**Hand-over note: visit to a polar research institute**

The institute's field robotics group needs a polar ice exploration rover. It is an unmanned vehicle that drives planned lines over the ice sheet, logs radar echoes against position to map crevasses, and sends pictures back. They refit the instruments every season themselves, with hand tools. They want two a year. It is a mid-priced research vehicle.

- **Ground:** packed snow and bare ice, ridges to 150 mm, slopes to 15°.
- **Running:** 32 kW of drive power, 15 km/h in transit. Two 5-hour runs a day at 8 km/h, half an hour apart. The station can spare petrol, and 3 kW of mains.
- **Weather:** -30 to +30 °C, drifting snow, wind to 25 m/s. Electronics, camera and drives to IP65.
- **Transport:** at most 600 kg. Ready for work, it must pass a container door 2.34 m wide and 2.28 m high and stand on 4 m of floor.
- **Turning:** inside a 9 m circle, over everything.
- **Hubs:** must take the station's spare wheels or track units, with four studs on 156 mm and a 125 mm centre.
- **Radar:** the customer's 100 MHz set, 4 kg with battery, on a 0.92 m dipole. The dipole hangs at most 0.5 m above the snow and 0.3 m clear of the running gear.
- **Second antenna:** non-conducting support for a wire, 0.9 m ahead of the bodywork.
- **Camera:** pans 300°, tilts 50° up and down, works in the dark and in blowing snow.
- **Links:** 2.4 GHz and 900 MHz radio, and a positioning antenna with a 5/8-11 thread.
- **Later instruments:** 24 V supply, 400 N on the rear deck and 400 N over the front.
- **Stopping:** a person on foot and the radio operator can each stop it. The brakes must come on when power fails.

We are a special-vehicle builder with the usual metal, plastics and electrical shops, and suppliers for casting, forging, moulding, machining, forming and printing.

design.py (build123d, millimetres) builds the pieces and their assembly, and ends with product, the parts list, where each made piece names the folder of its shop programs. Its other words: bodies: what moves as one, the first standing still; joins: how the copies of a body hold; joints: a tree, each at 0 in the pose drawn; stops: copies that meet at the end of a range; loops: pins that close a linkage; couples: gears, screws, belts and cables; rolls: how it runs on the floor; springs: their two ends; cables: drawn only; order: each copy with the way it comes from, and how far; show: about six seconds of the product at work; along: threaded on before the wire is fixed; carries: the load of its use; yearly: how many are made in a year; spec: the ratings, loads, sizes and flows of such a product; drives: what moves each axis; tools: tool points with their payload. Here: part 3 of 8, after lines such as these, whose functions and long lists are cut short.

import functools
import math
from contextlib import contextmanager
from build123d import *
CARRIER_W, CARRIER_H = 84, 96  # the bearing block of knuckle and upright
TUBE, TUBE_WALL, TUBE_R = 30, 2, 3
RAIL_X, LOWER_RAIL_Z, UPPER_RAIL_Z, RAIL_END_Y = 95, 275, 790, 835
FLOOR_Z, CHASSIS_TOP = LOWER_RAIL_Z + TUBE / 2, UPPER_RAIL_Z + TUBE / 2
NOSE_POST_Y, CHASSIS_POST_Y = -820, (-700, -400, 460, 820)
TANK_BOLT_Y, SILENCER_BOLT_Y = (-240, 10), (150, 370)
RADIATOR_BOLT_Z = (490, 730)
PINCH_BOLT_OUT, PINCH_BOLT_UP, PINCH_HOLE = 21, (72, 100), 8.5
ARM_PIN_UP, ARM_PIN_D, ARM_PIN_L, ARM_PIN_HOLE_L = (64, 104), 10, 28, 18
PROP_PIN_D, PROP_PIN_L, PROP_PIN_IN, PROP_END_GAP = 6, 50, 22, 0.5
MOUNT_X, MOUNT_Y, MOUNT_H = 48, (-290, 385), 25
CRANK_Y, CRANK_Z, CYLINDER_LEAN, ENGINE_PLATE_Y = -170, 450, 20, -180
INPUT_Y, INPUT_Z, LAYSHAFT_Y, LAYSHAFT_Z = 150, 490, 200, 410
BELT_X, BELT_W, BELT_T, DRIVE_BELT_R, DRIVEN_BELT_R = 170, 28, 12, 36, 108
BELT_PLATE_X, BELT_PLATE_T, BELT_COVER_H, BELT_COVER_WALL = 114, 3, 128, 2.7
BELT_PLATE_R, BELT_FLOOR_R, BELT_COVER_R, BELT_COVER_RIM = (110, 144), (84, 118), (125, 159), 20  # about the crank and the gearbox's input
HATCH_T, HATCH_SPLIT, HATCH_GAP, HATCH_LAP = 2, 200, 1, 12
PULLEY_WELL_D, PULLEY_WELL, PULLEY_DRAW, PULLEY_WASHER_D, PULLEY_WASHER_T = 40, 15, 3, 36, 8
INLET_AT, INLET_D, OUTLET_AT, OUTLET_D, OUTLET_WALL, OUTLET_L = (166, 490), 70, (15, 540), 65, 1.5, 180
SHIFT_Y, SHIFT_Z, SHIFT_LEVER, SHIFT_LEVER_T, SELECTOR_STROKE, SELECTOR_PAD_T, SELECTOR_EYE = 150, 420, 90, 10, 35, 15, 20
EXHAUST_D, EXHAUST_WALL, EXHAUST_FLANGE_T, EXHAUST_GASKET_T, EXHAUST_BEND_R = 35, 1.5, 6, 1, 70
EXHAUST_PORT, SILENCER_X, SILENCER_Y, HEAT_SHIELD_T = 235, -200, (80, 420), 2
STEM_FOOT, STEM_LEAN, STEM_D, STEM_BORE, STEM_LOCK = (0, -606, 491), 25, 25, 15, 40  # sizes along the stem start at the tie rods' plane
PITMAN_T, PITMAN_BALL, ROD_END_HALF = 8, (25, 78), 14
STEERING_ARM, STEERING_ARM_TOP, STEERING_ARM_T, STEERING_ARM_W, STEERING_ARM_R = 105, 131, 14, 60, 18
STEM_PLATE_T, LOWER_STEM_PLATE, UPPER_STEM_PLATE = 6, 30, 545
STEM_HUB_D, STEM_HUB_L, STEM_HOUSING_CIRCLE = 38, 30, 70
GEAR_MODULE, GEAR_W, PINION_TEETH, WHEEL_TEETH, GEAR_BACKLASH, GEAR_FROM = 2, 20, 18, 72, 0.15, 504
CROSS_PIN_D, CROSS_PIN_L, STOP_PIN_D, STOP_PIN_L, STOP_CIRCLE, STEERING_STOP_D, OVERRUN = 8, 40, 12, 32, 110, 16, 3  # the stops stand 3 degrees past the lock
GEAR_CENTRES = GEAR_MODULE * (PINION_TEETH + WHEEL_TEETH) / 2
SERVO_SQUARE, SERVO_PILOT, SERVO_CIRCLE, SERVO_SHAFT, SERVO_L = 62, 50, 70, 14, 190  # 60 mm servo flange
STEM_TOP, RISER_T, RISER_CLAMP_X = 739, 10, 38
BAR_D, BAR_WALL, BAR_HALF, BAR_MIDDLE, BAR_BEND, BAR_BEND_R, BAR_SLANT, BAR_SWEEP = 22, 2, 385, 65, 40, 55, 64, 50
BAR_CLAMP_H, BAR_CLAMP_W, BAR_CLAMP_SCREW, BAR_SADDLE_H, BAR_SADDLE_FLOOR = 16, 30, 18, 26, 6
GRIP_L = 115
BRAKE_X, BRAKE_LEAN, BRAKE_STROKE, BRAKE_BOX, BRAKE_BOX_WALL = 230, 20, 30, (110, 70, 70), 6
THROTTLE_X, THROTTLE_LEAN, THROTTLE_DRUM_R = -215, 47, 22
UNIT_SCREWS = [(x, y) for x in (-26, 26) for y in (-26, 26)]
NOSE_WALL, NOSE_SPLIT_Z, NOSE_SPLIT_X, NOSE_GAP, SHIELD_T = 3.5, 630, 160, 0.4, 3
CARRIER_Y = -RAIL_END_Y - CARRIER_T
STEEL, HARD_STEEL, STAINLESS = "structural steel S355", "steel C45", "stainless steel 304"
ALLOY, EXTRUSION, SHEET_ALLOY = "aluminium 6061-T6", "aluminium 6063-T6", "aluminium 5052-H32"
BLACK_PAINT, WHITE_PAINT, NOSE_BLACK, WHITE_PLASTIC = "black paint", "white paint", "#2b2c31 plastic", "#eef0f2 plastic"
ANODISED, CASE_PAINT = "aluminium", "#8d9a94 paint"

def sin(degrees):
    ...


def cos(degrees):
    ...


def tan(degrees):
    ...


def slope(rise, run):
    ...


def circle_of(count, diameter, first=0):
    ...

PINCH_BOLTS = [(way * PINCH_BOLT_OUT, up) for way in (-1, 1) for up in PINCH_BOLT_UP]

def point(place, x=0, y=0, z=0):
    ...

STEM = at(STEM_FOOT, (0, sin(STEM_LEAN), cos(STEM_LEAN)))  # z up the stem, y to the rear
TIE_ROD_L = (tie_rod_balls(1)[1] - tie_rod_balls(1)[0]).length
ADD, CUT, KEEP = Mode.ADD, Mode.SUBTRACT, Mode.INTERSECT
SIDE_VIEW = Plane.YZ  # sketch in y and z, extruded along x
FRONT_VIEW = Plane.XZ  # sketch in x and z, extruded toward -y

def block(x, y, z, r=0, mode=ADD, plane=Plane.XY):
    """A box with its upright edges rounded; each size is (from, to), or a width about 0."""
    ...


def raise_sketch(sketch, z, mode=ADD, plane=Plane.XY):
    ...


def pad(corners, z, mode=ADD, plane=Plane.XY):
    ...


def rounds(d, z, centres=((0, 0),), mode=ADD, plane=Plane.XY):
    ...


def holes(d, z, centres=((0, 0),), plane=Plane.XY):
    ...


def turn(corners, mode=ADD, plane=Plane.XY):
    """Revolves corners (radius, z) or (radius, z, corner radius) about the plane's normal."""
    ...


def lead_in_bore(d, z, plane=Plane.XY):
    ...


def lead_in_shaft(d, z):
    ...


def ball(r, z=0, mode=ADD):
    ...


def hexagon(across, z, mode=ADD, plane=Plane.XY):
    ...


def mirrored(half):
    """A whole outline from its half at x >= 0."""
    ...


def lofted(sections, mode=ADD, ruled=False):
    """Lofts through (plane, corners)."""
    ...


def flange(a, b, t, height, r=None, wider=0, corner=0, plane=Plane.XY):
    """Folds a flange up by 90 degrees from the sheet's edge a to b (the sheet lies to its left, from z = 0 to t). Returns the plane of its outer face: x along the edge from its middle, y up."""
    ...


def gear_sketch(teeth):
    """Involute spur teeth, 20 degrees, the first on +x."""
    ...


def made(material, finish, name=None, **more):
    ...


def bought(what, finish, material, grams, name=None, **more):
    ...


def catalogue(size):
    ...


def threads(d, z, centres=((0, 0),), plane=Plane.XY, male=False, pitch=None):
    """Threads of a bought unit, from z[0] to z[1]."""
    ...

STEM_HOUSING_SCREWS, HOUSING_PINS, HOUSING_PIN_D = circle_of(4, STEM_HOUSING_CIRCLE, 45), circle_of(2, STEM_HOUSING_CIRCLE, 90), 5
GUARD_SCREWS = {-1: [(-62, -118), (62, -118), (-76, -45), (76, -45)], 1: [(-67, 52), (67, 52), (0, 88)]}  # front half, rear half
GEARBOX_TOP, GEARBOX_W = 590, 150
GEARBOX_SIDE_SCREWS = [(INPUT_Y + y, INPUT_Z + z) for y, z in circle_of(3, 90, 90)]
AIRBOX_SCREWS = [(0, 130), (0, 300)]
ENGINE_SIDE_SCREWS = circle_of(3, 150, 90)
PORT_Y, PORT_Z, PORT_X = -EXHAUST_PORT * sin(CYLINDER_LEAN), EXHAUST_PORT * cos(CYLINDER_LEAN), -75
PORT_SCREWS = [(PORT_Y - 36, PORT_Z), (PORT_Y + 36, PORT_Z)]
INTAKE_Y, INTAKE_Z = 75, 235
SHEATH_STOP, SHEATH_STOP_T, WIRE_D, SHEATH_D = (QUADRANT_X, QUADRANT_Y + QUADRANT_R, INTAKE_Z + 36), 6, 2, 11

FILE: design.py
@made(STEEL, "zinc steel")
def make_pulley_washer():
    """The shaft ends short of it, so the bolt clamps the whole hub against the shaft's shoulder."""
    with BuildPart() as part:
        rounds(PULLEY_WASHER_D, (0, PULLEY_WASHER_T))
        holes(10.5, (0, PULLEY_WASHER_T))
    return part.part


BELT_CENTRES = math.hypot(INPUT_Y - CRANK_Y, INPUT_Z - CRANK_Z)
BELT_SLOPE = slope(INPUT_Z - CRANK_Z, INPUT_Y - CRANK_Y)


def belt_outline(small, large):
    """The outline round two circles, on the crank and on the gearbox's input."""
    lean = math.degrees(math.asin((large - small) / BELT_CENTRES))
    a, b = (-small * sin(lean), small * cos(lean)), (BELT_CENTRES - large * sin(lean), large * cos(lean))
    with BuildSketch() as sketch:
        with BuildLine():
            Line(a, b)
            ThreePointArc(b, (BELT_CENTRES + large, 0), (b[0], -b[1]))
            Line((b[0], -b[1]), (a[0], -a[1]))
            ThreePointArc((a[0], -a[1]), (-small, 0), a)
        make_face()
    return sketch.sketch


@bought("variator V-belt 28x12, aramid cord", "black rubber", "rubber", 450)
def make_variator_belt():
    with BuildPart() as part:
        raise_sketch(belt_outline(DRIVE_BELT_R + BELT_T, DRIVEN_BELT_R + BELT_T), BELT_W)
        raise_sketch(belt_outline(DRIVE_BELT_R, DRIVEN_BELT_R), BELT_W, CUT)
    return part.part


def on_belt_plate(y, z):
    return (y - CRANK_Y) * cos(BELT_SLOPE) + (z - CRANK_Z) * sin(BELT_SLOPE), (z - CRANK_Z) * cos(BELT_SLOPE) - (y - CRANK_Y) * sin(BELT_SLOPE)


def round_belt(radii, beyond, angles):
    """Places outside an outline round both pulleys. angles: {share of the way from crank to input: angles about that point}."""
    small, large = (r + beyond for r in radii)
    spots = [(share * BELT_CENTRES, small + share * (large - small), angle) for share, row in angles.items() for angle in row]
    return [(centre + r * cos(angle), r * sin(angle)) for centre, r, angle in spots]


BELT_PLATE_SCREWS = [on_belt_plate(CRANK_Y + y, CRANK_Z + z) for y, z in ENGINE_SIDE_SCREWS] + [on_belt_plate(y, z) for y, z in GEARBOX_SIDE_SCREWS]
BELT_COVER_SCREWS = round_belt(BELT_FLOOR_R, 12, {0: (-96, 180, 96), 0.4: (-96, 96), 1: (-96, 0, 96)})
FRONT_HATCH_SCREWS = round_belt(BELT_COVER_R, 11, {0: (-96, 180, 96), 0.57: (-96, 96)})
HATCH_SCREWS = round_belt(BELT_COVER_R, 11, {0.78: (-96, 96), 1: (-55, 0, 50)})
SNORKEL_SCREWS, CLINCH_HOLE = [(x, y) for x in (-40, 40) for y in (-32, 60)], 6.4


@made(SHEET_ALLOY, ANODISED)
def make_belt_plate():
    with BuildPart() as part:
        raise_sketch(belt_outline(*BELT_PLATE_R), (0, BELT_PLATE_T))
        holes(40, (0, BELT_PLATE_T), [(0, 0), (BELT_CENTRES, 0)])
        holes(10, (0, BELT_PLATE_T), BELT_PLATE_SCREWS)
        holes(CLINCH_HOLE, (0, BELT_PLATE_T), BELT_COVER_SCREWS)
        holes(OUTLET_D + 0.4, (0, BELT_PLATE_T), [on_belt_plate(*OUTLET_AT)])
    return part.part


@catalogue("CLINCH M5")
def make_clinch_nut():
    with BuildPart() as part:
        turn([(2.5, -0.9), (CLINCH_HOLE / 2, -0.9), (CLINCH_HOLE / 2, 0), (4.35, 0), (4.35, 2), (2.5, 2)])
    return part.part


@made(EXTRUSION, ANODISED)
def make_outlet_duct():
    """Leads the belt's warm air out between engine and gearbox; its mitred mouth looks down."""
    with BuildPart() as part:
        rounds(OUTLET_D, (0, OUTLET_L + OUTLET_D))
        holes(OUTLET_D - 2 * OUTLET_WALL, (0, OUTLET_L + OUTLET_D))
        split(bisect_by=Plane((0, 0, OUTLET_L), z_dir=(-1, 0, 1)), keep=Keep.BOTTOM)
    return part.part


def belt_cover_rim():
    return belt_outline(*[r + BELT_COVER_RIM for r in BELT_COVER_R])


def belt_cover_form(grown):
    """The drafted dome on its rim, over which the cover is drawn, grown by a wall for its outside."""
    top = BELT_COVER_H - BELT_COVER_WALL + grown
    with BuildPart(mode=Mode.PRIVATE) as form:
        loft([Plane.XY.offset(z) * belt_outline(*[r - BELT_COVER_WALL + grown - z * tan(5) for r in BELT_COVER_R]) for z in (0, top)], ruled=True)
        fillet(form.edges().group_by(Axis.Z)[-1], 10 + grown)
        raise_sketch(belt_cover_rim(), (-BELT_COVER_WALL, grown))
        fillet(form.faces().filter_by(Plane.XY).sort_by(Axis.Z)[1].inner_wires()[0].edges(), 6 - grown)
    return form.part


@made("ABS", "black plastic")
def make_belt_cover():
    """A tub whose floor is screwed to the belt plate. Its open mouth looks outward and clears both pulleys by 27, so the belt is changed with it in place."""
    with BuildPart() as part:
        add(belt_cover_form(BELT_COVER_WALL))
        add(belt_cover_form(0), mode=CUT)
        raise_sketch(belt_outline(*BELT_FLOOR_R), (0, BELT_COVER_H), CUT)
        holes(6.5, (BELT_COVER_H - BELT_COVER_WALL, BELT_COVER_H), BELT_COVER_SCREWS)
        holes(7, (0, BELT_COVER_WALL), [(x, -y) for x, y in FRONT_HATCH_SCREWS + HATCH_SCREWS])  # for rivet nuts
    return part.part


def hatch(way, wing_screws):
    """The front (-1) or rear (1) half of the lid. With its wing screws out it slides up between tank and side posts, and the deck stays whole."""
    raise_sketch(belt_cover_rim(), (0, HATCH_T))
    split(bisect_by=Plane((HATCH_SPLIT + way * HATCH_GAP / 2, 0, 0), z_dir=(way, 0, 0)), keep=Keep.TOP)
    holes(12, (0, HATCH_T), wing_screws)  # they fit over the rivet nuts' flanges


@made(SHEET_ALLOY, BLACK_PAINT)
def make_front_belt_hatch():
    with BuildPart() as part:
        hatch(-1, FRONT_HATCH_SCREWS)
    return part.part


@made(SHEET_ALLOY, BLACK_PAINT)
def make_hatch_lap():
    """Welded to the front hatch, it covers the joint of the two."""
    with BuildPart() as part:
        raise_sketch(belt_cover_rim(), (0, HATCH_T))
        block((HATCH_SPLIT - HATCH_LAP, HATCH_SPLIT + HATCH_LAP), 2 * BELT_CENTRES, (0, HATCH_T), mode=KEEP)
    return part.part


@made(SHEET_ALLOY, BLACK_PAINT)
def make_belt_hatch():
    y, z = INLET_AT
    with BuildPart() as part:
        hatch(1, HATCH_SCREWS)
        holes(INLET_D, (0, HATCH_T), [on_belt_plate(y, z)])
        holes(4.5, (0, HATCH_T), [on_belt_plate(y + u, z + v) for u, v in SNORKEL_SCREWS])
    return part.part


@made("PA12", "black plastic")
def make_inlet_snorkel():
    """Brings air from above the wheels' spray down to the driven pulley's eye; its grid looks inboard."""
    width, low, high, deep, wall = 104, -45, 250, 37, 2.5
    with BuildPart() as part:
        block(width, (low, high), (0, deep), 12)
        block(width - 2 * wall, (low + wall, high - wall), (wall, deep - wall), 12 - wall, CUT)
        rounds(10, (0, 14), SNORKEL_SCREWS)
        holes(3.3, (0, 14), SNORKEL_SCREWS)
        holes(INLET_D, (0, wall))
        with BuildSketch(mode=Mode.PRIVATE) as grid:
            with Locations((0, high - 62)), GridLocations(30, 7, 3, 15):
                Rectangle(27, 4)
        raise_sketch(grid.sketch, (0, wall), CUT)
        holes(6, (-low - wall, -low), [(0, deep / 2)], FRONT_VIEW)  # drain
    return part.part


@bought("wing screw DIN 316 M5x10 with captive washer and nylon patch", "zinc steel", "steel", 9, threads=threads(5, (0, -10), male=True))
def make_wing_screw():
    with BuildPart() as part:
        turn([(0, -10), (2.5, -10), (2.5, 0), (8.5, 0), (8.5, 1.5), (5, 1.5), (4, 8), (0, 8)])
        pad(mirrored([(4, 2.5), (13, 8, 2), (11, 14, 2), (3, 7)]), 2.5, plane=FRONT_VIEW)
    return part.part


AIRBOX_Z = CRANK_Z + INTAKE_Z


@bought("airbox with foam filter and intake hose", "black plastic", "PP", 1300)
def make_airbox():
    """In the vehicle's coordinates."""
    with BuildPart() as part:
        block(140, (150, 280), (GEARBOX_TOP, 725), 20)
        block(148, (146, 284), (714, 740), 24)  # its lid lifts and slides out under the upper rail
        block(40, (116, 314), (GEARBOX_TOP, GEARBOX_TOP + 4), 10)
        rounds(50, (-150, -CRANK_Y - INTAKE_Y), [(0, AIRBOX_Z)], plane=FRONT_VIEW)
        holes(6.6, (GEARBOX_TOP, GEARBOX_TOP + 4), AIRBOX_SCREWS)
    return part.part


def port_plate(t, bore):
    pad([(-50, -10, 9), (0, -32, 30), (50, -10, 9), (50, 10, 9), (0, 32, 30), (-50, 10, 9)], (0, t))
    holes(bore, (0, t))
    holes(9, (0, t), [(y - PORT_Y, 0) for y, _ in PORT_SCREWS])


@made(STAINLESS, "stainless steel")
def make_exhaust_flange():
    with BuildPart() as part:
        port_plate(EXHAUST_FLANGE_T, EXHAUST_D + 0.4)
    return part.part


@made("copper", "copper")
def make_exhaust_gasket():
    with BuildPart() as part:
        port_plate(EXHAUST_GASKET_T, EXHAUST_D - 2)
    return part.part


BELLOWS_L, BELLOWS_LAP = 170, 20
BELLOWS_Y = SILENCER_Y[0] + BELLOWS_LAP - BELLOWS_L
EXHAUST_LEGS = (PORT_X - SILENCER_X - EXHAUST_GASKET_T - 1, BELLOWS_Y + BELLOWS_LAP - CRANK_Y - PORT_Y)


@made(STAINLESS, "stainless steel")
def make_exhaust_pipe():
    with BuildPart() as part:
        with BuildLine():
            FilletPolyline((0, 0), (-EXHAUST_LEGS[0], 0), (-EXHAUST_LEGS[0], EXHAUST_LEGS[1]), radius=EXHAUST_BEND_R)
        with BuildSketch(Plane.YZ):
            Circle(EXHAUST_D / 2)
            Circle(EXHAUST_D / 2 - EXHAUST_WALL, mode=CUT)
        sweep()
    return part.part


@bought("stainless exhaust bellows for pipe 35, 170 long, with liner and weld ends, 12 of travel each way", "stainless steel", "stainless steel 304", 320)
def make_exhaust_bellows():
    """Takes up the pipe's growth and the engine's movement."""
    r, bore = EXHAUST_D / 2, EXHAUST_D / 2 - EXHAUST_WALL
    folds = [corner for z in range(30, 126, 8) for corner in ((r + 2, z), (r + 8, z + 2), (r + 8, z + 5), (r + 2, z + 7))]
    with BuildPart() as part:
        turn([(r + 0.1, 0), (r + 2, 0), *folds, (r, 130), (r, BELLOWS_L), (bore, BELLOWS_L), (bore, BELLOWS_LAP), (r + 0.1, BELLOWS_LAP)])
    return part.part


SILENCER_Z, HANGER_FACE_X = CRANK_Z + PORT_Z, -RAIL_X - TUBE / 2 - MOUNT_H


@bought("stainless silencer with spark arrester, inlet 35", "stainless steel", "stainless steel 304", 4500)
def make_silencer():
    """In the vehicle's coordinates."""
    (front, rear), axis = SILENCER_Y, Plane((SILENCER_X, 0, SILENCER_Z), x_dir=(1, 0, 0), z_dir=(0, 1, 0))
    face = HANGER_FACE_X
    with BuildPart() as part:
        turn([(17.6, front), (20, front), (20, front + 25), (62, front + 40, 10), (62, rear - 15, 10), (20, rear), (0, rear), (0, front + 30), (17.6, front + 30)], plane=axis)
        with BuildLine():  # the tail pipe turns down, ahead of the rear spring
            FilletPolyline((SILENCER_X, rear, SILENCER_Z), (SILENCER_X, rear + 32, SILENCER_Z), (SILENCER_X, rear + 32, SILENCER_Z - 90), radius=28)
        with BuildSketch(axis.offset(rear)):
            Circle(EXHAUST_D / 2)
            Circle(EXHAUST_D / 2 - EXHAUST_WALL, mode=CUT)
        sweep()
        for y in SILENCER_BOLT_Y:  # hangers
            pad([(SILENCER_X + 30, SILENCER_Z + 45), (face - 4, UPPER_RAIL_Z - 30), (face - 4, UPPER_RAIL_Z + 18), (face, UPPER_RAIL_Z + 18), (face, UPPER_RAIL_Z - 32), (SILENCER_X + 34, SILENCER_Z + 43)], (-y - 14, -y + 14), plane=FRONT_VIEW)
        holes(9, (face - 4, face), [(y, UPPER_RAIL_Z) for y in SILENCER_BOLT_Y], SIDE_VIEW)
    return part.part


RADIATOR_Y, RADIATOR_T, RADIATOR_HALF = NOSE_POST_Y + TUBE / 2, 36, 176
RADIATOR_BOLTS = [(x, z) for x in (-RAIL_X, RAIL_X) for z in RADIATOR_BOLT_Z]
SHROUD_SCREWS = [(RADIATOR_Y + 18, 520), (RADIATOR_Y + 18, 610)]
RADIATOR_BLEED = (-140, RADIATOR_Y + RADIATOR_T / 2, RADIATOR_BOLT_Z[1] + 30)  # the end of its spigot


@bought("radiator 370x270 with 12 V 80 W fan and shroud", "#55575c paint", "aluminium", 4200, threads=threads(8, (-RADIATOR_Y, -RADIATOR_Y - 20), RADIATOR_BOLTS, FRONT_VIEW)
        + [t for s in (-1, 1) for t in threads(6, (s * RADIATOR_HALF, s * (RADIATOR_HALF - 14)), SHROUD_SCREWS, SIDE_VIEW)])
def make_radiator():
    """In the vehicle's coordinates."""
    back, low, high = RADIATOR_Y + RADIATOR_T, RADIATOR_BOLT_Z[0] - 15, RADIATOR_BOLT_Z[1] + 15
    middle = (low + high) / 2
    with BuildPart() as part:
        block(2 * RADIATOR_HALF, (RADIATOR_Y, back), (low, high), 6)
        for z in range(low + 32, high - 32, 14):  # the core's tubes
            block(2 * RADIATOR_HALF - 70, (RADIATOR_Y, RADIATOR_Y + 4), (z, z + 9), mode=CUT)
        rounds(240, (-back - 30, -back), [(0, middle)], plane=FRONT_VIEW)
        holes(228, (-back - 30, -back - 4), [(0, middle)], FRONT_VIEW)
        rounds(90, (-back - 46, -back), [(0, middle)], plane=FRONT_VIEW)
        rounds(24, (-back - 25, -back), [(-150, low + 25), (-150, high - 25)], plane=FRONT_VIEW)
        rounds(10, (high, RADIATOR_BLEED[2]), [RADIATOR_BLEED[:2]])
        holes(8, (-RADIATOR_Y - 20, -RADIATOR_Y), RADIATOR_BOLTS, FRONT_VIEW)
        for side in (-1, 1):
            holes(6, (side * RADIATOR_HALF, side * (RADIATOR_HALF - 14)), SHROUD_SCREWS, SIDE_VIEW)
    return part.part


HEADER_Y, HEADER_EAR, HEADER_EAR_T = -420, 72, 3
HEADER_FEED, HEADER_BLEED = (20, -90, 46), (-30, 15, 92)  # ends of its spigots


@bought("coolant expansion tank 0.8 L with filler neck, 1.1 bar pressure cap and steel eyelets, half filled", "#d9dcd2 plastic", "PP", 720)
def make_expansion_tank():
    """The highest point of the circuit, which is filled and vented here; y points up, z away from the deck rail."""
    deep, ears = 76, [(-HEADER_EAR, 0), (HEADER_EAR, 0)]
    neck = Plane((0, 30, deep / 2), z_dir=(0, 1, 0))
    with BuildPart() as part:
        block(120, (-70, 30), (0, deep), 14)
        block(2 * HEADER_EAR + 18, 24, (0, HEADER_EAR_T), 6)
        holes(6.6, (0, HEADER_EAR_T), ears)
        turn([(0, 0), (17, 0), (17, 10), (26, 10), (26, 26, 4), (0, 26)], plane=neck)
        rounds(18, (60, -HEADER_FEED[1]), [HEADER_FEED[::2]], plane=FRONT_VIEW)
        rounds(10, (deep, HEADER_BLEED[2]), [HEADER_BLEED[:2]])
    return part.part


TANK_BOLTS = [(x, y) for x in (-RAIL_X, RAIL_X) for y in TANK_BOLT_Y]


@bought("polyethylene fuel tank 17 L with pump, level sender and cap, filled", "#26272b plastic", "HDPE", 15500, threads=threads(8, (CHASSIS_TOP, CHASSIS_TOP + 14), TANK_BOLTS))
def make_fuel_tank():
    """In the vehicle's coordinates."""
    with BuildPart() as part:
        pad([(-190, CHASSIS_TOP, 25), (190, CHASSIS_TOP, 25), (190, 930, 25), (126, 936, 10), (118, 975, 20), (-118, 975, 20), (-126, 936, 10), (-190, 930, 25)], (-62, 275), plane=FRONT_VIEW)
        rounds(70, (970, 995), [(0, -60)])
        holes(8, (CHASSIS_TOP, CHASSIS_TOP + 14), TANK_BOLTS)
    return part.part


@made(SHEET_ALLOY, ANODISED)
def make_heat_shield():
    """Under the right upper rail, between exhaust pipe and tank; z points down."""
    bolt, t = (TANK_BOLT_Y[1] - TANK_BOLT_Y[0]) / 2, HEAT_SHIELD_T
    inner, outer, half = TUBE / 2, -140, bolt + 40
    with BuildPart() as part:
        block((outer, inner), 2 * half, (0, t))
        flange((outer, -half), (inner, -half), t, 16, corner=4)
        flange((inner, half), (outer, half), t, 16, corner=4)
        holes(9, (0, t), [(0, -bolt), (0, bolt)])
    return part.part


# ---------------------------------------------------------------- gear selector
@made(STEEL, "zinc steel")
def make_shift_lever():
    with BuildPart() as part:
        pad(mirrored([(19, -18, 14), (13, SHIFT_LEVER + 14, 11)]), (0, SHIFT_LEVER_T))
        block(11.3, 11.3, (0, SHIFT_LEVER_T), mode=CUT)
        holes(8, (0, SHIFT_LEVER_T), [(0, SHIFT_LEVER)])
    return part.part


END_WASHER_T = 4


@made(STEEL, "zinc steel")
def make_end_washer():
    with BuildPart() as part:
        rounds(22, (0, END_WASHER_T))
        holes(6.6, (0, END_WASHER_T))
    return part.part


SELECTOR = "linear actuator 24 V 300 N 20 mm/s, stroke 70, lead screw, potentiometer, spherical eyes, IP66"
SELECTOR_L = CHASSIS_POST_Y[2] - SHIFT_Y


@bought(SELECTOR, "aluminium", "aluminium", 1000)
def make_selector_actuator():
    with BuildPart() as part:
        rounds(24, 19, plane=SIDE_VIEW)
        block(19, 20, (0, 40))
        block(38, (-62, 20), (36, 76), 14, plane=Plane((-10, 0, 0)))
        rounds(36, (76, 170), [(-10, -42)])
        rounds(30, (76, 245))
        holes(20.1, (160 - SELECTOR_STROKE, 245))
        holes(24.1, (160 - SELECTOR_STROKE, 170 + SELECTOR_STROKE))
        holes(10.1, 19, plane=SIDE_VIEW)
    return part.part


@bought(SELECTOR, "stainless steel", "steel", 200)
def make_selector_rod():
    with BuildPart() as part:
        rounds(24, (160, 170))
        rounds(20, (170, SELECTOR_L - 16))
        block(19, 14, (SELECTOR_L - 16, SELECTOR_L))
        rounds(22, 19, [(0, SELECTOR_L)], plane=SIDE_VIEW)
        holes(10.1, 19, [(0, SELECTOR_L)], SIDE_VIEW)
    return part.part


@bought("shoulder screw ISO 7379 10x20, M8, with thread lock", "blackened steel", "steel", 28, threads=threads(8, (0, -13), male=True))
def make_shoulder_screw():
    with BuildPart() as part:
        turn([(0, -13), (4, -13), (4, 0), (5, 0), (5, SELECTOR_EYE), (8, SELECTOR_EYE), (8, SELECTOR_EYE + 7), (0, SELECTOR_EYE + 7)])
        hexagon(5, (SELECTOR_EYE + 3, SELECTOR_EYE + 7), CUT)
    return part.part


# ================================================================ steering: z runs up the stem, y to the rear
PITMAN_TOP = -ROD_END_HALF
STEM_FROM = PITMAN_TOP - PITMAN_T
STEM_BEARING_ID, STEM_BEARING_OD, STEM_BEARING_W = 25, 47, 12
STEM_COLLAR_FROM = LOWER_STEM_PLATE + STEM_PLATE_T + STEM_BEARING_W
GEAR_PIN = GEAR_FROM + GEAR_W + 9
PITMAN_PIN, COLLAR_PIN, RISER_PIN = (z + STEM_HUB_L / 2 for z in (PITMAN_TOP, STEM_COLLAR_FROM, STEM_TOP - STEM_HUB_L))


def spring_pin(d, length):
    r = d / 2 + 0.03
    turn([(0.3 * d, 0), (r - 0.5, 0), (r, 2), (r, length - 2), (r - 0.5, length), (0.3 * d, length)])
    block((0, d), 0.8, (0, length), mode=CUT)


@bought("spring pin ISO 8752 8x40", "blackened steel", "spring steel", 10)
def make_cross_pin():
    with BuildPart() as part:
        spring_pin(CROSS_PIN_D, CROSS_PIN_L)
    return part.part


@bought("spring pin ISO 8752 6x50", "blackened steel", "spring steel", 7)
def make_coupling_pin():
    with BuildPart() as part:
        spring_pin(PROP_PIN_D, PROP_PIN_L)
    return part.part


@bought("spring pin ISO 8752 12x32", "blackened steel", "spring steel", 18)
def make_stop_pin():
    with BuildPart() as part:
        spring_pin(STOP_PIN_D, STOP_PIN_L)
    return part.part


@bought("spring pin ISO 8752 10x28", "blackened steel", "spring steel", 11)
def make_arm_pin():
    with BuildPart() as part:
        spring_pin(ARM_PIN_D, ARM_PIN_L)
    return part.part


@bought("spring pin ISO 8752 5x14", "blackened steel", "spring steel", 1.4)
def make_housing_pin():
    with BuildPart() as part:
        spring_pin(HOUSING_PIN_D, STEM_PLATE_T + STEM_HOUSING_FLANGE)
    return part.part


@made(HARD_STEEL, "zinc steel")
def make_steering_stem():
    with BuildPart() as part:
        lead_in_shaft(STEM_D, (STEM_FROM, STEM_TOP))
        holes(STEM_BORE, (STEM_FROM, STEM_TOP))
        holes(CROSS_PIN_D, STEM_D, [(0, z) for z in (PITMAN_PIN, COLLAR_PIN, RISER_PIN)], SIDE_VIEW)
        holes(CROSS_PIN_D, STEM_D, [(0, GEAR_PIN)], FRONT_VIEW)
    return part.part


@made(STEEL, BLACK_PAINT)
def make_stem_hub():
    bore, r = STEM_D / 2 + 0.05, STEM_HUB_D / 2
    with BuildPart() as part:
        turn([(bore, 0), (r, 0), (r, STEM_HUB_L - 1), (r - 1, STEM_HUB_L), (bore + 0.5, STEM_HUB_L), (bore, STEM_HUB_L - 0.5)])
        holes(CROSS_PIN_D, STEM_HUB_D, [(0, STEM_HUB_L / 2)], SIDE_VIEW)
    return part.part


@made(STEEL, "zinc steel")
def make_stem_collar():
    """Stands the stem on the lower bearing's inner ring."""
    bore, r = STEM_D / 2 + 0.05, STEM_HUB_D / 2
    with BuildPart() as part:
        turn([(bore, 0), (15.5, 0), (15.5, 2), (r, 5.5), (r, STEM_HUB_L - 1), (r - 1, STEM_HUB_L), (bore + 0.5, STEM_HUB_L), (bore, STEM_HUB_L - 0.5)])
        holes(CROSS_PIN_D, STEM_HUB_D, [(0, STEM_HUB_L / 2)], SIDE_VIEW)
    return part.part


STEERING_STOP_L = UPPER_STEM_PLATE - GEAR_FROM - GEAR_W - 3
STOP_ANGLE = STEM_LOCK + OVERRUN + 2 * math.degrees(math.asin((STOP_PIN_D + STEERING_STOP_D) / 2 / STOP_CIRCLE))


@made(STEEL, BLACK_PAINT)
def make_steering_stop():
    with BuildPart() as part:
        rounds(STEERING_STOP_D, (0, STEERING_STOP_L))
    return part.part

@made(STEEL, BLACK_PAINT)
def make_pitman_plate():
    x, y = PITMAN_BALL
    with BuildPart() as part:
        pad(mirrored([(25, -27, 22), (x + 18, y + 16, 14)]), (0, PITMAN_T))
        holes(STEM_D + 0.6, (0, PITMAN_T))
        holes(10.5, (0, PITMAN_T), [(-x, y), (x, y)])
    return part.part


@catalogue("BEARING 6005")
def make_stem_bearing_outer_ring():
    with BuildPart() as part:
        rounds(STEM_BEARING_OD, (0, STEM_BEARING_W))
        holes(32.1, (0, STEM_BEARING_W))
    return part.part


@catalogue("BEARING 6005")
def make_stem_bearing_inner_ring():
    with BuildPart() as part:
        rounds(32, (0, STEM_BEARING_W))
        holes(STEM_BEARING_ID, (0, STEM_BEARING_W))
    return part.part


STEM_HOUSING_H, STEM_HOUSING_FLANGE = 16, 8
ENCODER_SCREWS = [(-STEM_HOUSING_CIRCLE / 2, 0), (STEM_HOUSING_CIRCLE / 2, 0)]


@made(ALLOY, ANODISED)
def make_stem_bearing_housing():
    seat = STEM_BEARING_OD / 2
    with BuildPart() as part:
        turn([(seat + 0.5, 0), (42, 0), (42, STEM_HOUSING_FLANGE), (29, STEM_HOUSING_FLANGE), (29, STEM_HOUSING_H - 1), (28, STEM_HOUSING_H), (20.5, STEM_HOUSING_H), (20.5, STEM_BEARING_W), (seat, STEM_BEARING_W), (seat, 0.5)])
        holes(6.6, (0, STEM_HOUSING_FLANGE), STEM_HOUSING_SCREWS)
        holes(4, (0, STEM_HOUSING_FLANGE), ENCODER_SCREWS)
        holes(HOUSING_PIN_D, (0, STEM_HOUSING_FLANGE), HOUSING_PINS)
    return part.part


@made("alloy steel 42CrMo4", "blackened steel")
def make_steering_gear():
    hub_top = UPPER_STEM_PLATE + STEM_PLATE_T - GEAR_FROM - 0.5
    with BuildPart() as part:
        raise_sketch(gear_sketch(WHEEL_TEETH), (0, GEAR_W))
        turn([(0, GEAR_W), (20, GEAR_W), (20, GEAR_W + 19), (15.5, GEAR_W + 19), (15.5, hub_top), (0, hub_top)])
        lead_in_bore(STEM_D + 0.04, (0, hub_top))
        holes(22, (0, GEAR_W), circle_of(6, 90, 30))
        holes(STOP_PIN_D, (0, GEAR_W), [(STOP_CIRCLE / 2, 0)])
        holes(CROSS_PIN_D, 40, [(0, GEAR_PIN - GEAR_FROM)], FRONT_VIEW)
    return part.part


SERVO_KEY_W, SERVO_KEY_TOP = 5, 9.3  # key DIN 6885 5x5


@made("alloy steel 42CrMo4", "blackened steel")
def make_steering_pinion():
    with BuildPart() as part:
        raise_sketch(gear_sketch(PINION_TEETH), (0, GEAR_W + 2))
        holes(SERVO_SHAFT + 0.02, (0, GEAR_W + 2))
        block((0, SERVO_KEY_TOP), SERVO_KEY_W, (0, GEAR_W + 2), mode=CUT)
    return part.part


STEERING_SERVO = "servo gearmotor 24 V 400 W, planetary gearbox 50:1, 55 N m at its shaft, encoder, IP65"
PINION_SEAT = GEAR_FROM - 1 - UPPER_STEM_PLATE - STEM_PLATE_T


@bought(STEERING_SERVO, WHITE_PAINT, "aluminium", 2500, threads=threads(5, (0, 12), circle_of(4, SERVO_CIRCLE, 45)))
def make_steering_servo():
    with BuildPart() as part:
        rounds(SERVO_PILOT, (-4, 0))
        block(SERVO_SQUARE, SERVO_SQUARE, (0, 20), 5)
        rounds(SERVO_SQUARE - 2, (20, 70))
        block(SERVO_SQUARE, SERVO_SQUARE, (70, SERVO_L), 7)
        block(22, (-SERVO_SQUARE / 2 - 14, 0), (SERVO_L - 45, SERVO_L - 20), 3)  # socket
        holes(17.1, (-4, 30))
        holes(5, (0, 12), circle_of(4, SERVO_CIRCLE, 45))
    return part.part


@bought(STEERING_SERVO, "steel", "steel", 115, threads=threads(6, (PINION_SEAT + 1, PINION_SEAT + 18)))
def make_steering_servo_shaft():
    shoulder = PINION_SEAT + GEAR_W + 2
    with BuildPart() as part:
        rounds(17, (shoulder, 29.5))
        rounds(SERVO_SHAFT, (PINION_SEAT + 1, shoulder))
        block((0, SERVO_KEY_TOP - 0.3), SERVO_KEY_W - 0.06, (PINION_SEAT + 2, shoulder))
        holes(6, (PINION_SEAT + 1, PINION_SEAT + 18))
    return part.part


ENCODER = "hollow-shaft absolute encoder, 14 bit, CAN, bore 25 with clamp ring, IP67"


@bought(ENCODER, "black plastic", "aluminium", 220)
def make_stem_encoder():
    rise = STEM_HOUSING_H - STEM_HOUSING_FLANGE + 1
    with BuildPart() as part:
        rounds(60, (rise, rise + 28))
        block(82, 12, (rise, rise + 4), 5)
        rounds(10, (0, rise), ENCODER_SCREWS)
        holes(34.1, (0, 40))
        holes(4.5, (0, 20), ENCODER_SCREWS)
    return part.part


@bought(ENCODER, "aluminium", "aluminium", 60)
def make_stem_encoder_hub():
    with BuildPart() as part:
        turn([(STEM_D / 2, 10), (17, 10), (17, 37.2), (21, 37.2), (21, 46), (STEM_D / 2, 46)])
    return part.part


GUARD_H = UPPER_STEM_PLATE - GEAR_FROM + 14


def gear_guard(end):
    """The front (-1) or rear half of a cup that closes round the stem under the upper plate; z = 0 is its rim."""
    tip = GEAR_MODULE * (WHEEL_TEETH + 2) / 2
    rounds(2 * tip + 10, (-GUARD_H, 0))
    block(76, (-GEAR_CENTRES - 38, 0), (-GUARD_H, 0), 14)
    for x, y in GUARD_SCREWS[end]:  # ears
        with BuildSketch(mode=Mode.PRIVATE) as ear:
            SlotCenterPoint((0.75 * x, y if y < -GEAR_CENTRES else 0.75 * y), (x, y), 16)
        raise_sketch(ear.sketch, (-4, 0))
    holes(2 * tip + 5, (2.5 - GUARD_H, 0))
    block(71, (-GEAR_CENTRES - 35.5, 0), (2.5 - GUARD_H, 0), 11.5, CUT)
    holes(STEM_D + 4, (-GUARD_H, 0))
    holes(4.5, (-4, 0), GUARD_SCREWS[end])
    block(300, (end * 0.2, end * 150), (-GUARD_H, 0), mode=KEEP)


@made("PA12", "black plastic")
def make_front_gear_guard():
    with BuildPart() as part:
        gear_guard(-1)
    return part.part


@made("PA12", "black plastic")
def make_rear_gear_guard():
    with BuildPart() as part:
        gear_guard(1)
    return part.part


@made(ALLOY, ANODISED)
def make_steering_arm():
    """Pinned and bolted to the knuckle's rear face; y runs up the kingpin."""
    t, foot, top = STEERING_ARM_T, ARM_PIN_UP[0] - 12, STEERING_ARM_TOP
    reach = STEERING_ARM - CARRIER_W / 2
    with BuildPart() as part:
        pad([(foot, 0), (top, 0, 4), (top, reach + 16, 3), (top - t, reach + 16, 3), (top - t, t, 7), (foot, t)], STEERING_ARM_W, plane=SIDE_VIEW)
        fillet(part.edges().filter_by(Axis.Z).group_by(Axis.Y)[0], STEERING_ARM_R)  # room for the half-shaft's boot at full droop and lock
        holes(PINCH_HOLE, (0, t), PINCH_BOLTS)
        holes(ARM_PIN_D, (0, t), [(0, up) for up in ARM_PIN_UP])
        holes(10.2, (-top, t - top), [(0, reach)], FRONT_VIEW)
    return part.part


ROD_END, ROD_END_NECK, TIE_ROD_FLATS = "high-misalignment rod end, bore 10, shank M12", 34, 19


@bought(ROD_END, "zinc steel", "steel", 80, threads=threads(12, (22, ROD_END_NECK + 24), plane=SIDE_VIEW, male=True))
def make_rod_end():
    with BuildPart() as part:
        rounds(35, 9)
        rounds(12, (15, ROD_END_NECK + 24), plane=SIDE_VIEW)
        ball(13.05, mode=CUT)
    return part.part


@bought(ROD_END, "chrome", "steel", 45)
def make_rod_end_ball():
    with BuildPart() as part:
        ball(13)
        rounds(14, 2 * ROD_END_HALF)
        holes(10.05, 2 * ROD_END_HALF)
    return part.part


@made(STEEL, "zinc steel")
def make_tie_rod():
    length = TIE_ROD_L - 2 * ROD_END_NECK
    with BuildPart() as part:
        hexagon(TIE_ROD_FLATS, (0, length))
        holes(12, (0, 34))
        holes(12, (length - 34, length))
    return part.part


# ---------------------------------------------------------------- handlebar and its two servo units
BAR_CLAMP_SCREWS = [(0, -BAR_CLAMP_SCREW), (0, BAR_CLAMP_SCREW)]
RISER_SCREWS = [(-RISER_CLAMP_X, 0), (RISER_CLAMP_X, 0)]
POD_FOOT_SCREWS = [(0, -29), (0, 29)]
BAR_OFFSET = 2 * BAR_BEND_R * (1 - cos(BAR_BEND)) + BAR_SLANT * sin(BAR_BEND)
BAR_GRIP_FROM = BAR_MIDDLE + 2 * BAR_BEND_R * sin(BAR_BEND) + BAR_SLANT * cos(BAR_BEND)
BAR_CENTRE = point(STEM, 0, 0, STEM_TOP + RISER_T + BAR_SADDLE_H)
GRIP_AXIS = BAR_CENTRE + Vector(0, sin(BAR_SWEEP), cos(BAR_SWEEP)) * BAR_OFFSET


@made(STEEL, BLACK_PAINT)
def make_riser_plate():
    with BuildPart() as part:
        pad([(-56, -27, 8), (0, -42, 30), (56, -27, 8), (56, 27, 8), (0, 42, 30), (-56, 27, 8)], (0, RISER_T))
        holes(8, (0, RISER_T), RISER_SCREWS)
        holes(5.5, (0, RISER_T), POD_FOOT_SCREWS)
    return part.part


def clamp_half(d, height, screw, width):
    """Half of a tube clamp: the tube runs along x through the origin, and the half lies below it."""
    block(width, 2 * screw + 16, (-height, -0.6))
    holes(d, width, plane=SIDE_VIEW)


@made(ALLOY, ANODISED)
def make_bar_clamp():
    with BuildPart() as part:
        clamp_half(BAR_D, BAR_CLAMP_H, BAR_CLAMP_SCREW, BAR_CLAMP_W)
        holes(6.6, (-BAR_CLAMP_H, 0), BAR_CLAMP_SCREWS)
    return part.part


@made(ALLOY, ANODISED)
def make_bar_saddle():
    with BuildPart() as part:
        clamp_half(BAR_D, BAR_SADDLE_H, BAR_CLAMP_SCREW, BAR_CLAMP_W)
        holes(6, (-BAR_SADDLE_H, 0), BAR_CLAMP_SCREWS)
        holes(9, (-BAR_SADDLE_H, 0))
        holes(14, (BAR_SADDLE_FLOOR - BAR_SADDLE_H, 0))
    return part.part


@made(STEEL, "#9fa4aa paint")
def make_handlebar():
    reach = BAR_BEND_R * tan(BAR_BEND / 2)
    half = [(BAR_MIDDLE + reach, 0), (BAR_GRIP_FROM - reach, BAR_OFFSET), (BAR_HALF, BAR_OFFSET)]
    with BuildPart() as part:
        with BuildLine():
            FilletPolyline(*[(-x, y) for x, y in reversed(half)], *half, radius=BAR_BEND_R)
        with BuildSketch(Plane((-BAR_HALF, BAR_OFFSET, 0), z_dir=(1, 0, 0))):
            Circle(BAR_D / 2)
            Circle(BAR_D / 2 - BAR_WALL, mode=CUT)
        sweep()
    return part.part


@bought("handlebar grip for 22 mm bar, closed end", "#9a9da2 plastic", "TPE", 70)
def make_grip():
    with BuildPart() as part:
        turn([(BAR_D / 2 + 0.03, -GRIP_L), (21, -GRIP_L), (21, 5 - GRIP_L), (16, 8 - GRIP_L), (16, -10), (18, -8), (18, 4, 3), (0, 4), (0, 0), (BAR_D / 2 + 0.03, 0)])
    return part.part


HEADLIGHT = Plane(origin=(0, 26, 138), x_dir=(1, 0, 0), z_dir=(0, -sin(STEM_LEAN), cos(STEM_LEAN)))  # level with the vehicle, above the riser plate
HEADLIGHT_SCREWS, HEADLIGHT_SEAT = [(-47, -25), (47, -25)], 63


@made("PA12", "#8f9399 plastic")
def make_headlight_pod():
    def rows(inset):
        return [(HEADLIGHT.offset(z), [(-w + inset, front + inset, 18 - inset), (w - inset, front + inset, 18 - inset), (w - 12 - inset, rear - inset, 24 - inset), (12 - w + inset, rear - inset, 24 - inset)])
                for z, w, front, rear in ((-52 + inset, 56, -42, 40), (-10, 70, -56, 52), (28, 64, -44, 52), (56 - inset, 52, -20, 46))]

    with BuildPart() as part:
        lofted(rows(0))
        pad([(-38, 0), (38, 0), (38, 100), (0, 100), (-38, 34, 15)], 34, plane=SIDE_VIEW)  # neck
        lofted(rows(3), CUT)
        holes(BAR_D + 4, 40, [(0, BAR_SADDLE_H)], SIDE_VIEW)
        block(40, BAR_D + 4, (0, BAR_SADDLE_H), mode=CUT)
        holes(7, (-70, 0), [(0, -25)], Plane(HEADLIGHT.location * FRONT_VIEW.location))  # cable way
        block(108, (-59, -28), (-46, -4), 3, plane=HEADLIGHT)  # the lamp's socket
        block(80.6, (-70, -20), (-42.3, -7.7), mode=CUT, plane=HEADLIGHT)
        holes(3.3, (43, 59), HEADLIGHT_SCREWS, Plane(HEADLIGHT.location * FRONT_VIEW.location))
        block(140, (-90, -59), (-52, 4), mode=CUT, plane=HEADLIGHT)
        holes(3.8, (0, 18), POD_FOOT_SCREWS)
    return part.part


@bought("LED headlight 12 V 20 W, smoked lens, panel mount", "#1c1c20 plastic", "PC", 260)
def make_headlight():
    with BuildPart() as part:
        block(80, (-59, -20), (-42, -8))
        pad([(-82, 2), (-59, 2), (-59, -50), (-70, -50)], 128, plane=SIDE_VIEW)
        holes(4.6, (59, 90), HEADLIGHT_SCREWS, FRONT_VIEW)
        holes(9, (HEADLIGHT_SEAT, 90), HEADLIGHT_SCREWS, FRONT_VIEW)
    return part.part


BRAKE_AXIS_Y, BRAKE_CLAMP_Z = -20, 5  # in the brake box: the actuator's axis, and the clamp on the rear wall
MASTER_SCREWS, MASTER_D, MASTER_L, HOSE_HOLE_D = [(0, -26), (0, 26)], 32, 92, 12
MASTER_INLETS, MASTER_OUTLETS = (-28, -62), (-46, -80)  # below its flange: front circuit, rear circuit
RESERVOIR_Y, RESERVOIR_EAR_T = 34, 4
RESERVOIR_SCREWS, RESERVOIR_SPIGOTS = [(x, RESERVOIR_Y) for x in (-28, 28)], [(x, RESERVOIR_Y) for x in (-14, 14)]


@made(EXTRUSION, "#b8bcc2 paint")
def make_brake_box():
    """A length of box tube along x; actuator and reservoir stand on it and the master cylinder hangs under it."""
    deep, high, wide = BRAKE_BOX
    with BuildPart() as part:
        block(deep, high, wide, plane=SIDE_VIEW)
        block(deep - 2 * BRAKE_BOX_WALL, high - 2 * BRAKE_BOX_WALL, wide, mode=CUT, plane=SIDE_VIEW)
        holes(20, high, [(0, BRAKE_AXIS_Y)])
        holes(HOSE_HOLE_D, high, RESERVOIR_SPIGOTS)
        holes(5, (0, high), [(x, y + BRAKE_AXIS_Y) for x, y in UNIT_SCREWS] + RESERVOIR_SCREWS)
        holes(6, (-high, 0), [(y, x + BRAKE_AXIS_Y) for x, y in MASTER_SCREWS])
        holes(9, (-deep, 0), [(0, BRAKE_CLAMP_Z)], FRONT_VIEW)
    return part.part


BRAKE_TOP, THROTTLE_TOP, UNIT_NECK_L, UNIT_PLUG_L = 280, 315, 150, 16


def servo_unit(neck_d, motor_d, top):
    """The outside of a servo unit: flange, gear or screw section, motor, encoder cap and plug."""
    neck, plug = UNIT_NECK_L, top + UNIT_PLUG_L
    block(64, 64, (0, 8), 6)
    turn([(0, 8), (neck_d / 2, 8), (neck_d / 2, neck), (motor_d / 2 + 2, neck + 2), (motor_d / 2 + 2, neck + 10), (motor_d / 2, neck + 11), (motor_d / 2, top - 24), (motor_d / 2 + 1.5, top - 23),
          (motor_d / 2 + 1.5, top, 5), (10, top), (10, plug), (0, plug)])
    holes(5.5, (0, 8), UNIT_SCREWS)


BRAKE_UNIT = "electric cylinder 24 V 150 W, 700 N, 120 mm/s, ball screw, stroke 30, with encoder, sensor socket and spring-applied failsafe, IP65"
PUSH_FACE = -12  # where the cylinder's rod meets the piston's, below the actuator's flange


@bought(BRAKE_UNIT, WHITE_PAINT, "aluminium", 2000)
def make_brake_actuator():
    with BuildPart() as part:
        servo_unit(50, 50, BRAKE_TOP)
        for square, z in ((60, (UNIT_NECK_L, UNIT_NECK_L + 14)), (57, (UNIT_NECK_L, BRAKE_TOP - 28))):  # the square motor and its flange
            block(square, square, z, 6, plane=Plane.XY.rotated((0, 0, 45)))
        holes(16.1, (0, 50))
        holes(24.1, (50 - BRAKE_STROKE, 62))
    return part.part


@bought(BRAKE_UNIT, "chrome", "steel", 130, threads=threads(8, (PUSH_FACE, PUSH_FACE + 16)))
def make_brake_rod():
    with BuildPart() as part:
        rounds(16, (PUSH_FACE, 50))
        rounds(24, (50, 62))
        holes(8, (PUSH_FACE, PUSH_FACE + 16))
    return part.part


MASTER = "tandem brake master cylinder, bore 16, stroke 15 + 15, with bleed screws and pressure sensor, two ports M10x1"


@bought(MASTER, "#7a2418 paint", "aluminium", 420)
def make_master_cylinder():
    """z = 0 is its flange's face. Inlet and bleed screw lie at the top of each chamber; the floating piston is left out"""
    r = MASTER_D / 2
    with BuildPart() as part:
        block(70, 34, (-7, 0), 14)
        rounds(MASTER_D, (-MASTER_L, 0))
        rounds(14, (-r - 4, 0), [(0, z) for z in MASTER_INLETS], plane=FRONT_VIEW)
        rounds(16, (-r - 4, 0), [(0, z) for z in MASTER_OUTLETS], plane=SIDE_VIEW)
        rounds(7, (0, r + 12), [(0, z) for z in MASTER_INLETS], plane=FRONT_VIEW)  # bleed screws
        rounds(16, (0, r + 16), [(0, MASTER_OUTLETS[0])], plane=FRONT_VIEW)  # pressure sensor
        holes(8.1, (-10, 0))
        holes(16.1, (-18 - BRAKE_STROKE, -6))
        holes(6.6, (-7, 0), [(y, x) for x, y in MASTER_SCREWS])
    return part.part


@bought(MASTER, "steel", "steel", 60, threads=threads(8, (BRAKE_BOX[1] + PUSH_FACE, BRAKE_BOX[1] + PUSH_FACE + 12), male=True))
def make_master_piston():
    with BuildPart() as part:
        rounds(16, (-18, -6))
        rounds(8, (-6, BRAKE_BOX[1] + PUSH_FACE + 12))
    return part.part


@bought("twin-chamber brake fluid reservoir with cap and diaphragm, two spigots, filled", "#e6e6de plastic", "PP", 95)
def make_brake_reservoir():
    """z = 0 is the top of the brake box; its cap is open to the sky."""
    with BuildPart() as part:
        block(44, (RESERVOIR_Y - 18, RESERVOIR_Y + 18), (0, 36), 8)
        block(68, (RESERVOIR_Y - 7, RESERVOIR_Y + 7), (0, RESERVOIR_EAR_T), 6)
        rounds(32, (36, 46), [(0, RESERVOIR_Y)])
        rounds(6, (-14, 0), RESERVOIR_SPIGOTS)
        holes(5.5, (0, RESERVOIR_EAR_T), RESERVOIR_SCREWS)
    return part.part


THROTTLE_UNIT = "servo gearmotor 24 V 60 W, planetary gearbox 50:1, 4 N m, absolute encoder, IP65"
THROTTLE_T, THROTTLE_REACH, THROTTLE_RISE = 4, 46, 14  # the bracket; the motor's axis ahead of its face; its flange above the bar
THROTTLE_CLAMP, THROTTLE_SIDE, THROTTLE_DRUM_Z, GROOVE_Z = [(0, -16)], 58, -36, 5
NIPPLE_R, NIPPLE_ANGLE, ADJUSTER_L = 18.5, -125, 28  # the nipple's hole breaks into the drum's groove
WIRE_Y = THROTTLE_RISE + THROTTLE_DRUM_Z + GROOVE_Z
NIPPLE_AT = (NIPPLE_R * cos(NIPPLE_ANGLE), NIPPLE_R * sin(NIPPLE_ANGLE))


@made(SHEET_ALLOY, "#b8bcc2 paint")
def make_throttle_bracket():
    """Lies against the bar clamp; its upper flange carries the motor, its side flange ends the cable's sheath."""
    t = THROTTLE_T
    with BuildPart() as part:
        x, low, high = THROTTLE_SIDE, -44, THROTTLE_RISE - 2 * t - 12
        pad([(-33, -58, 8), (x, -58, 8), (x, low), (x, high), (33, high + 6), (33, THROTTLE_RISE - 2 * t), (-33, THROTTLE_RISE - 2 * t)], (0, t))
        top = flange((33, THROTTLE_RISE - 2 * t), (-33, THROTTLE_RISE - 2 * t), t, THROTTLE_REACH + 33, corner=6)
        side = flange((x, low), (x, high), t, THROTTLE_REACH + THROTTLE_DRUM_R + 12, corner=6)
        holes(14, (-t, 0), [(0, THROTTLE_REACH)], top)
        holes(5.5, (-t, 0), [(u, v + THROTTLE_REACH) for u, v in UNIT_SCREWS], top)
        holes(6.6, (-t, 0), [(WIRE_Y - (low + high) / 2, THROTTLE_REACH + THROTTLE_DRUM_R)], side)
        holes(9, (0, t), THROTTLE_CLAMP)
    return part.part


@bought(THROTTLE_UNIT, WHITE_PAINT, "aluminium", 1500)
def make_throttle_motor():
    with BuildPart() as part:
        servo_unit(44, 56, THROTTLE_TOP)
        holes(10.1, (0, 30))
    return part.part


@bought(THROTTLE_UNIT, "steel", "steel", 40)
def make_throttle_shaft():
    with BuildPart() as part:
        rounds(10, (-36, 29.5))
        block((4, 6), 10, (-36, -8), mode=CUT)
    return part.part


@made(ALLOY, ANODISED)
def make_throttle_drum():
    r = THROTTLE_DRUM_R
    with BuildPart() as part:
        turn([(5.02, 0), (r + 2, 0), (r + 2, GROOVE_Z - 2), (r - 1, GROOVE_Z - 2), (r - 1, GROOVE_Z + 2), (r + 2, GROOVE_Z + 2), (r + 2, 10), (12, 10), (12, 23.5), (11.5, 24), (5.02, 24)])
        holes(5, (0, 12), [(0, 17)], SIDE_VIEW)
        holes(6.2, (0, 10), [NIPPLE_AT])
    return part.part


@bought("screw-on cable nipple 6x10", "brass", "brass", 2)
def make_cable_nipple():
    with BuildPart() as part:
        rounds(6, (0, 10))
    return part.part


@bought("cable adjuster M6x24 with socket for the sheath", "zinc steel", "steel", 14, threads=threads(6, (12, -12), male=True))
def make_cable_adjuster():
    with BuildPart() as part:
        rounds(6, (-12, 12))
        hexagon(13, (12, 16))
        rounds(13, (16, ADJUSTER_L))
        holes(WIRE_D + 0.6, (-12, ADJUSTER_L))
    return part.part


NOSE_INSET = 5.5  # the skin, measured level
BUMPER_ROWS = [(305, -866), (340, -914), (392, -958), (455, -986), (520, -1000), (585, -1002), (NOSE_SPLIT_Z, -992)]  # height, y of the face between the ribs
HOOD_ROWS = [(NOSE_SPLIT_Z + NOSE_GAP, -990, (178, -930), (189, -850), 189), (728, -960, (316, -900), (408, -816), 412), (790, -940, (305, -901), (428, -815), 436),
             (846, -918, (298, -888), (416, -808), 424), (860, -900, (288, -868), (396, -796), 404)]  # height, face, the lamp facet's two corners, x of the flank
BUMPER_HALF, HOOD_BACK_Y, LOFT_BACK_Y = 189, -722, -680
SEAM_BACK, SEAM_GAP, SEAM_LAP = 4, 0.8, 11  # the grille's seam behind the face, and how far grille and pod may lap
SILL_W, SILL_T = 9, 3  # inside the lower edge of grille and pods
ARCH_LAND = [(346, -816), (353, -817), (403, -777), (403, -760), (346, -760)]  # squares the wheel arch's inner edge
BOSS_D, BOSS_BORE, BOSS_FLOOR = 21, 14, 4
LENS_OUTLINE = [(-70, -8, 12), (-28, -54, 12), (58, -6, 14), (52, 46, 10), (-52, 36, 14)]
LENS_SEAT, REFLECTOR_DEPTH, BULB_D = -24, 30, 22
BULB_SCREWS, BULB_EAR_T = [(-18.5, 0), (18.5, 0)], 2.5


def inset(corners, by):
    """The outline moved inward; it runs anticlockwise."""
    out = []
    for a, b, c in zip(corners[-1:] + corners[:-1], corners, corners[1:] + corners[:1]):
        u, v = (Vector(b[:2]) - Vector(a[:2])).normalized(), (Vector(c[:2]) - Vector(b[:2])).normalized()
        shift = Vector(-u.Y - v.Y, u.X + v.X) * (by / (1 + u.dot(v)))
        out.append((b[0] + shift.X, b[1] + shift.Y, len(b) > 2 and b[2] and max(b[2] - math.copysign(1, u.cross(v).Z) * by, 1.5)))
    return out


def nose_section(face, *flank):
    """A level section: the crowned face, the rib at each side of it, and the flank."""
    half = [(108, face, 3), (120, face - 20, 8), (151, face - 17, 9), (166, face + 12, 9), *flank]
    return [(0, face - 7, 200), *half, *[(-c[0], *c[1:]) for c in reversed(half)]]


@functools.cache
def bumper_form(by):
    with BuildPart(mode=Mode.PRIVATE) as form:
        lofted([(Plane.XY.offset(z), inset(nose_section(face, (BUMPER_HALF, face + 140, 40), (BUMPER_HALF, LOFT_BACK_Y, 0)), by)) for z, face in BUMPER_ROWS])
    return form.part


def hood_section(face, a, b, x):
    return nose_section(face, (*a, 30), (*b, 30), (x, LOFT_BACK_Y, 0))


@functools.cache
def hood_form(by):
    lift = {0: (0, 0, 0, 0, 0), NOSE_INSET: (0, 3, 0, -2, -NOSE_WALL)}[by]
    with BuildPart(mode=Mode.PRIVATE) as form:
        lofted([(Plane.XY.offset(z + up), inset(hood_section(*row), by)) for (z, *row), up in zip(HOOD_ROWS, lift)], ruled=True)
    return form.part


def screw_wells(form, centres):
    """Hollow posts from the skin back to the carrier plate, each with a screw at its foot."""
    with BuildPart(mode=Mode.PRIVATE) as posts:
        rounds(BOSS_D, (-CARRIER_Y, 1100), centres, plane=FRONT_VIEW)
        add(form, mode=KEEP)
    add(posts.part)
    holes(BOSS_BORE, (-CARRIER_Y + BOSS_FLOOR, 1100), centres, FRONT_VIEW)
    holes(7, (-CARRIER_Y, 1100), centres, FRONT_VIEW)


def marker_plane(side):
    return Plane((side * 178, -922, 586), x_dir=(0.163, side * 0.987, 0), z_dir=(side * 0.987, -0.163, 0))
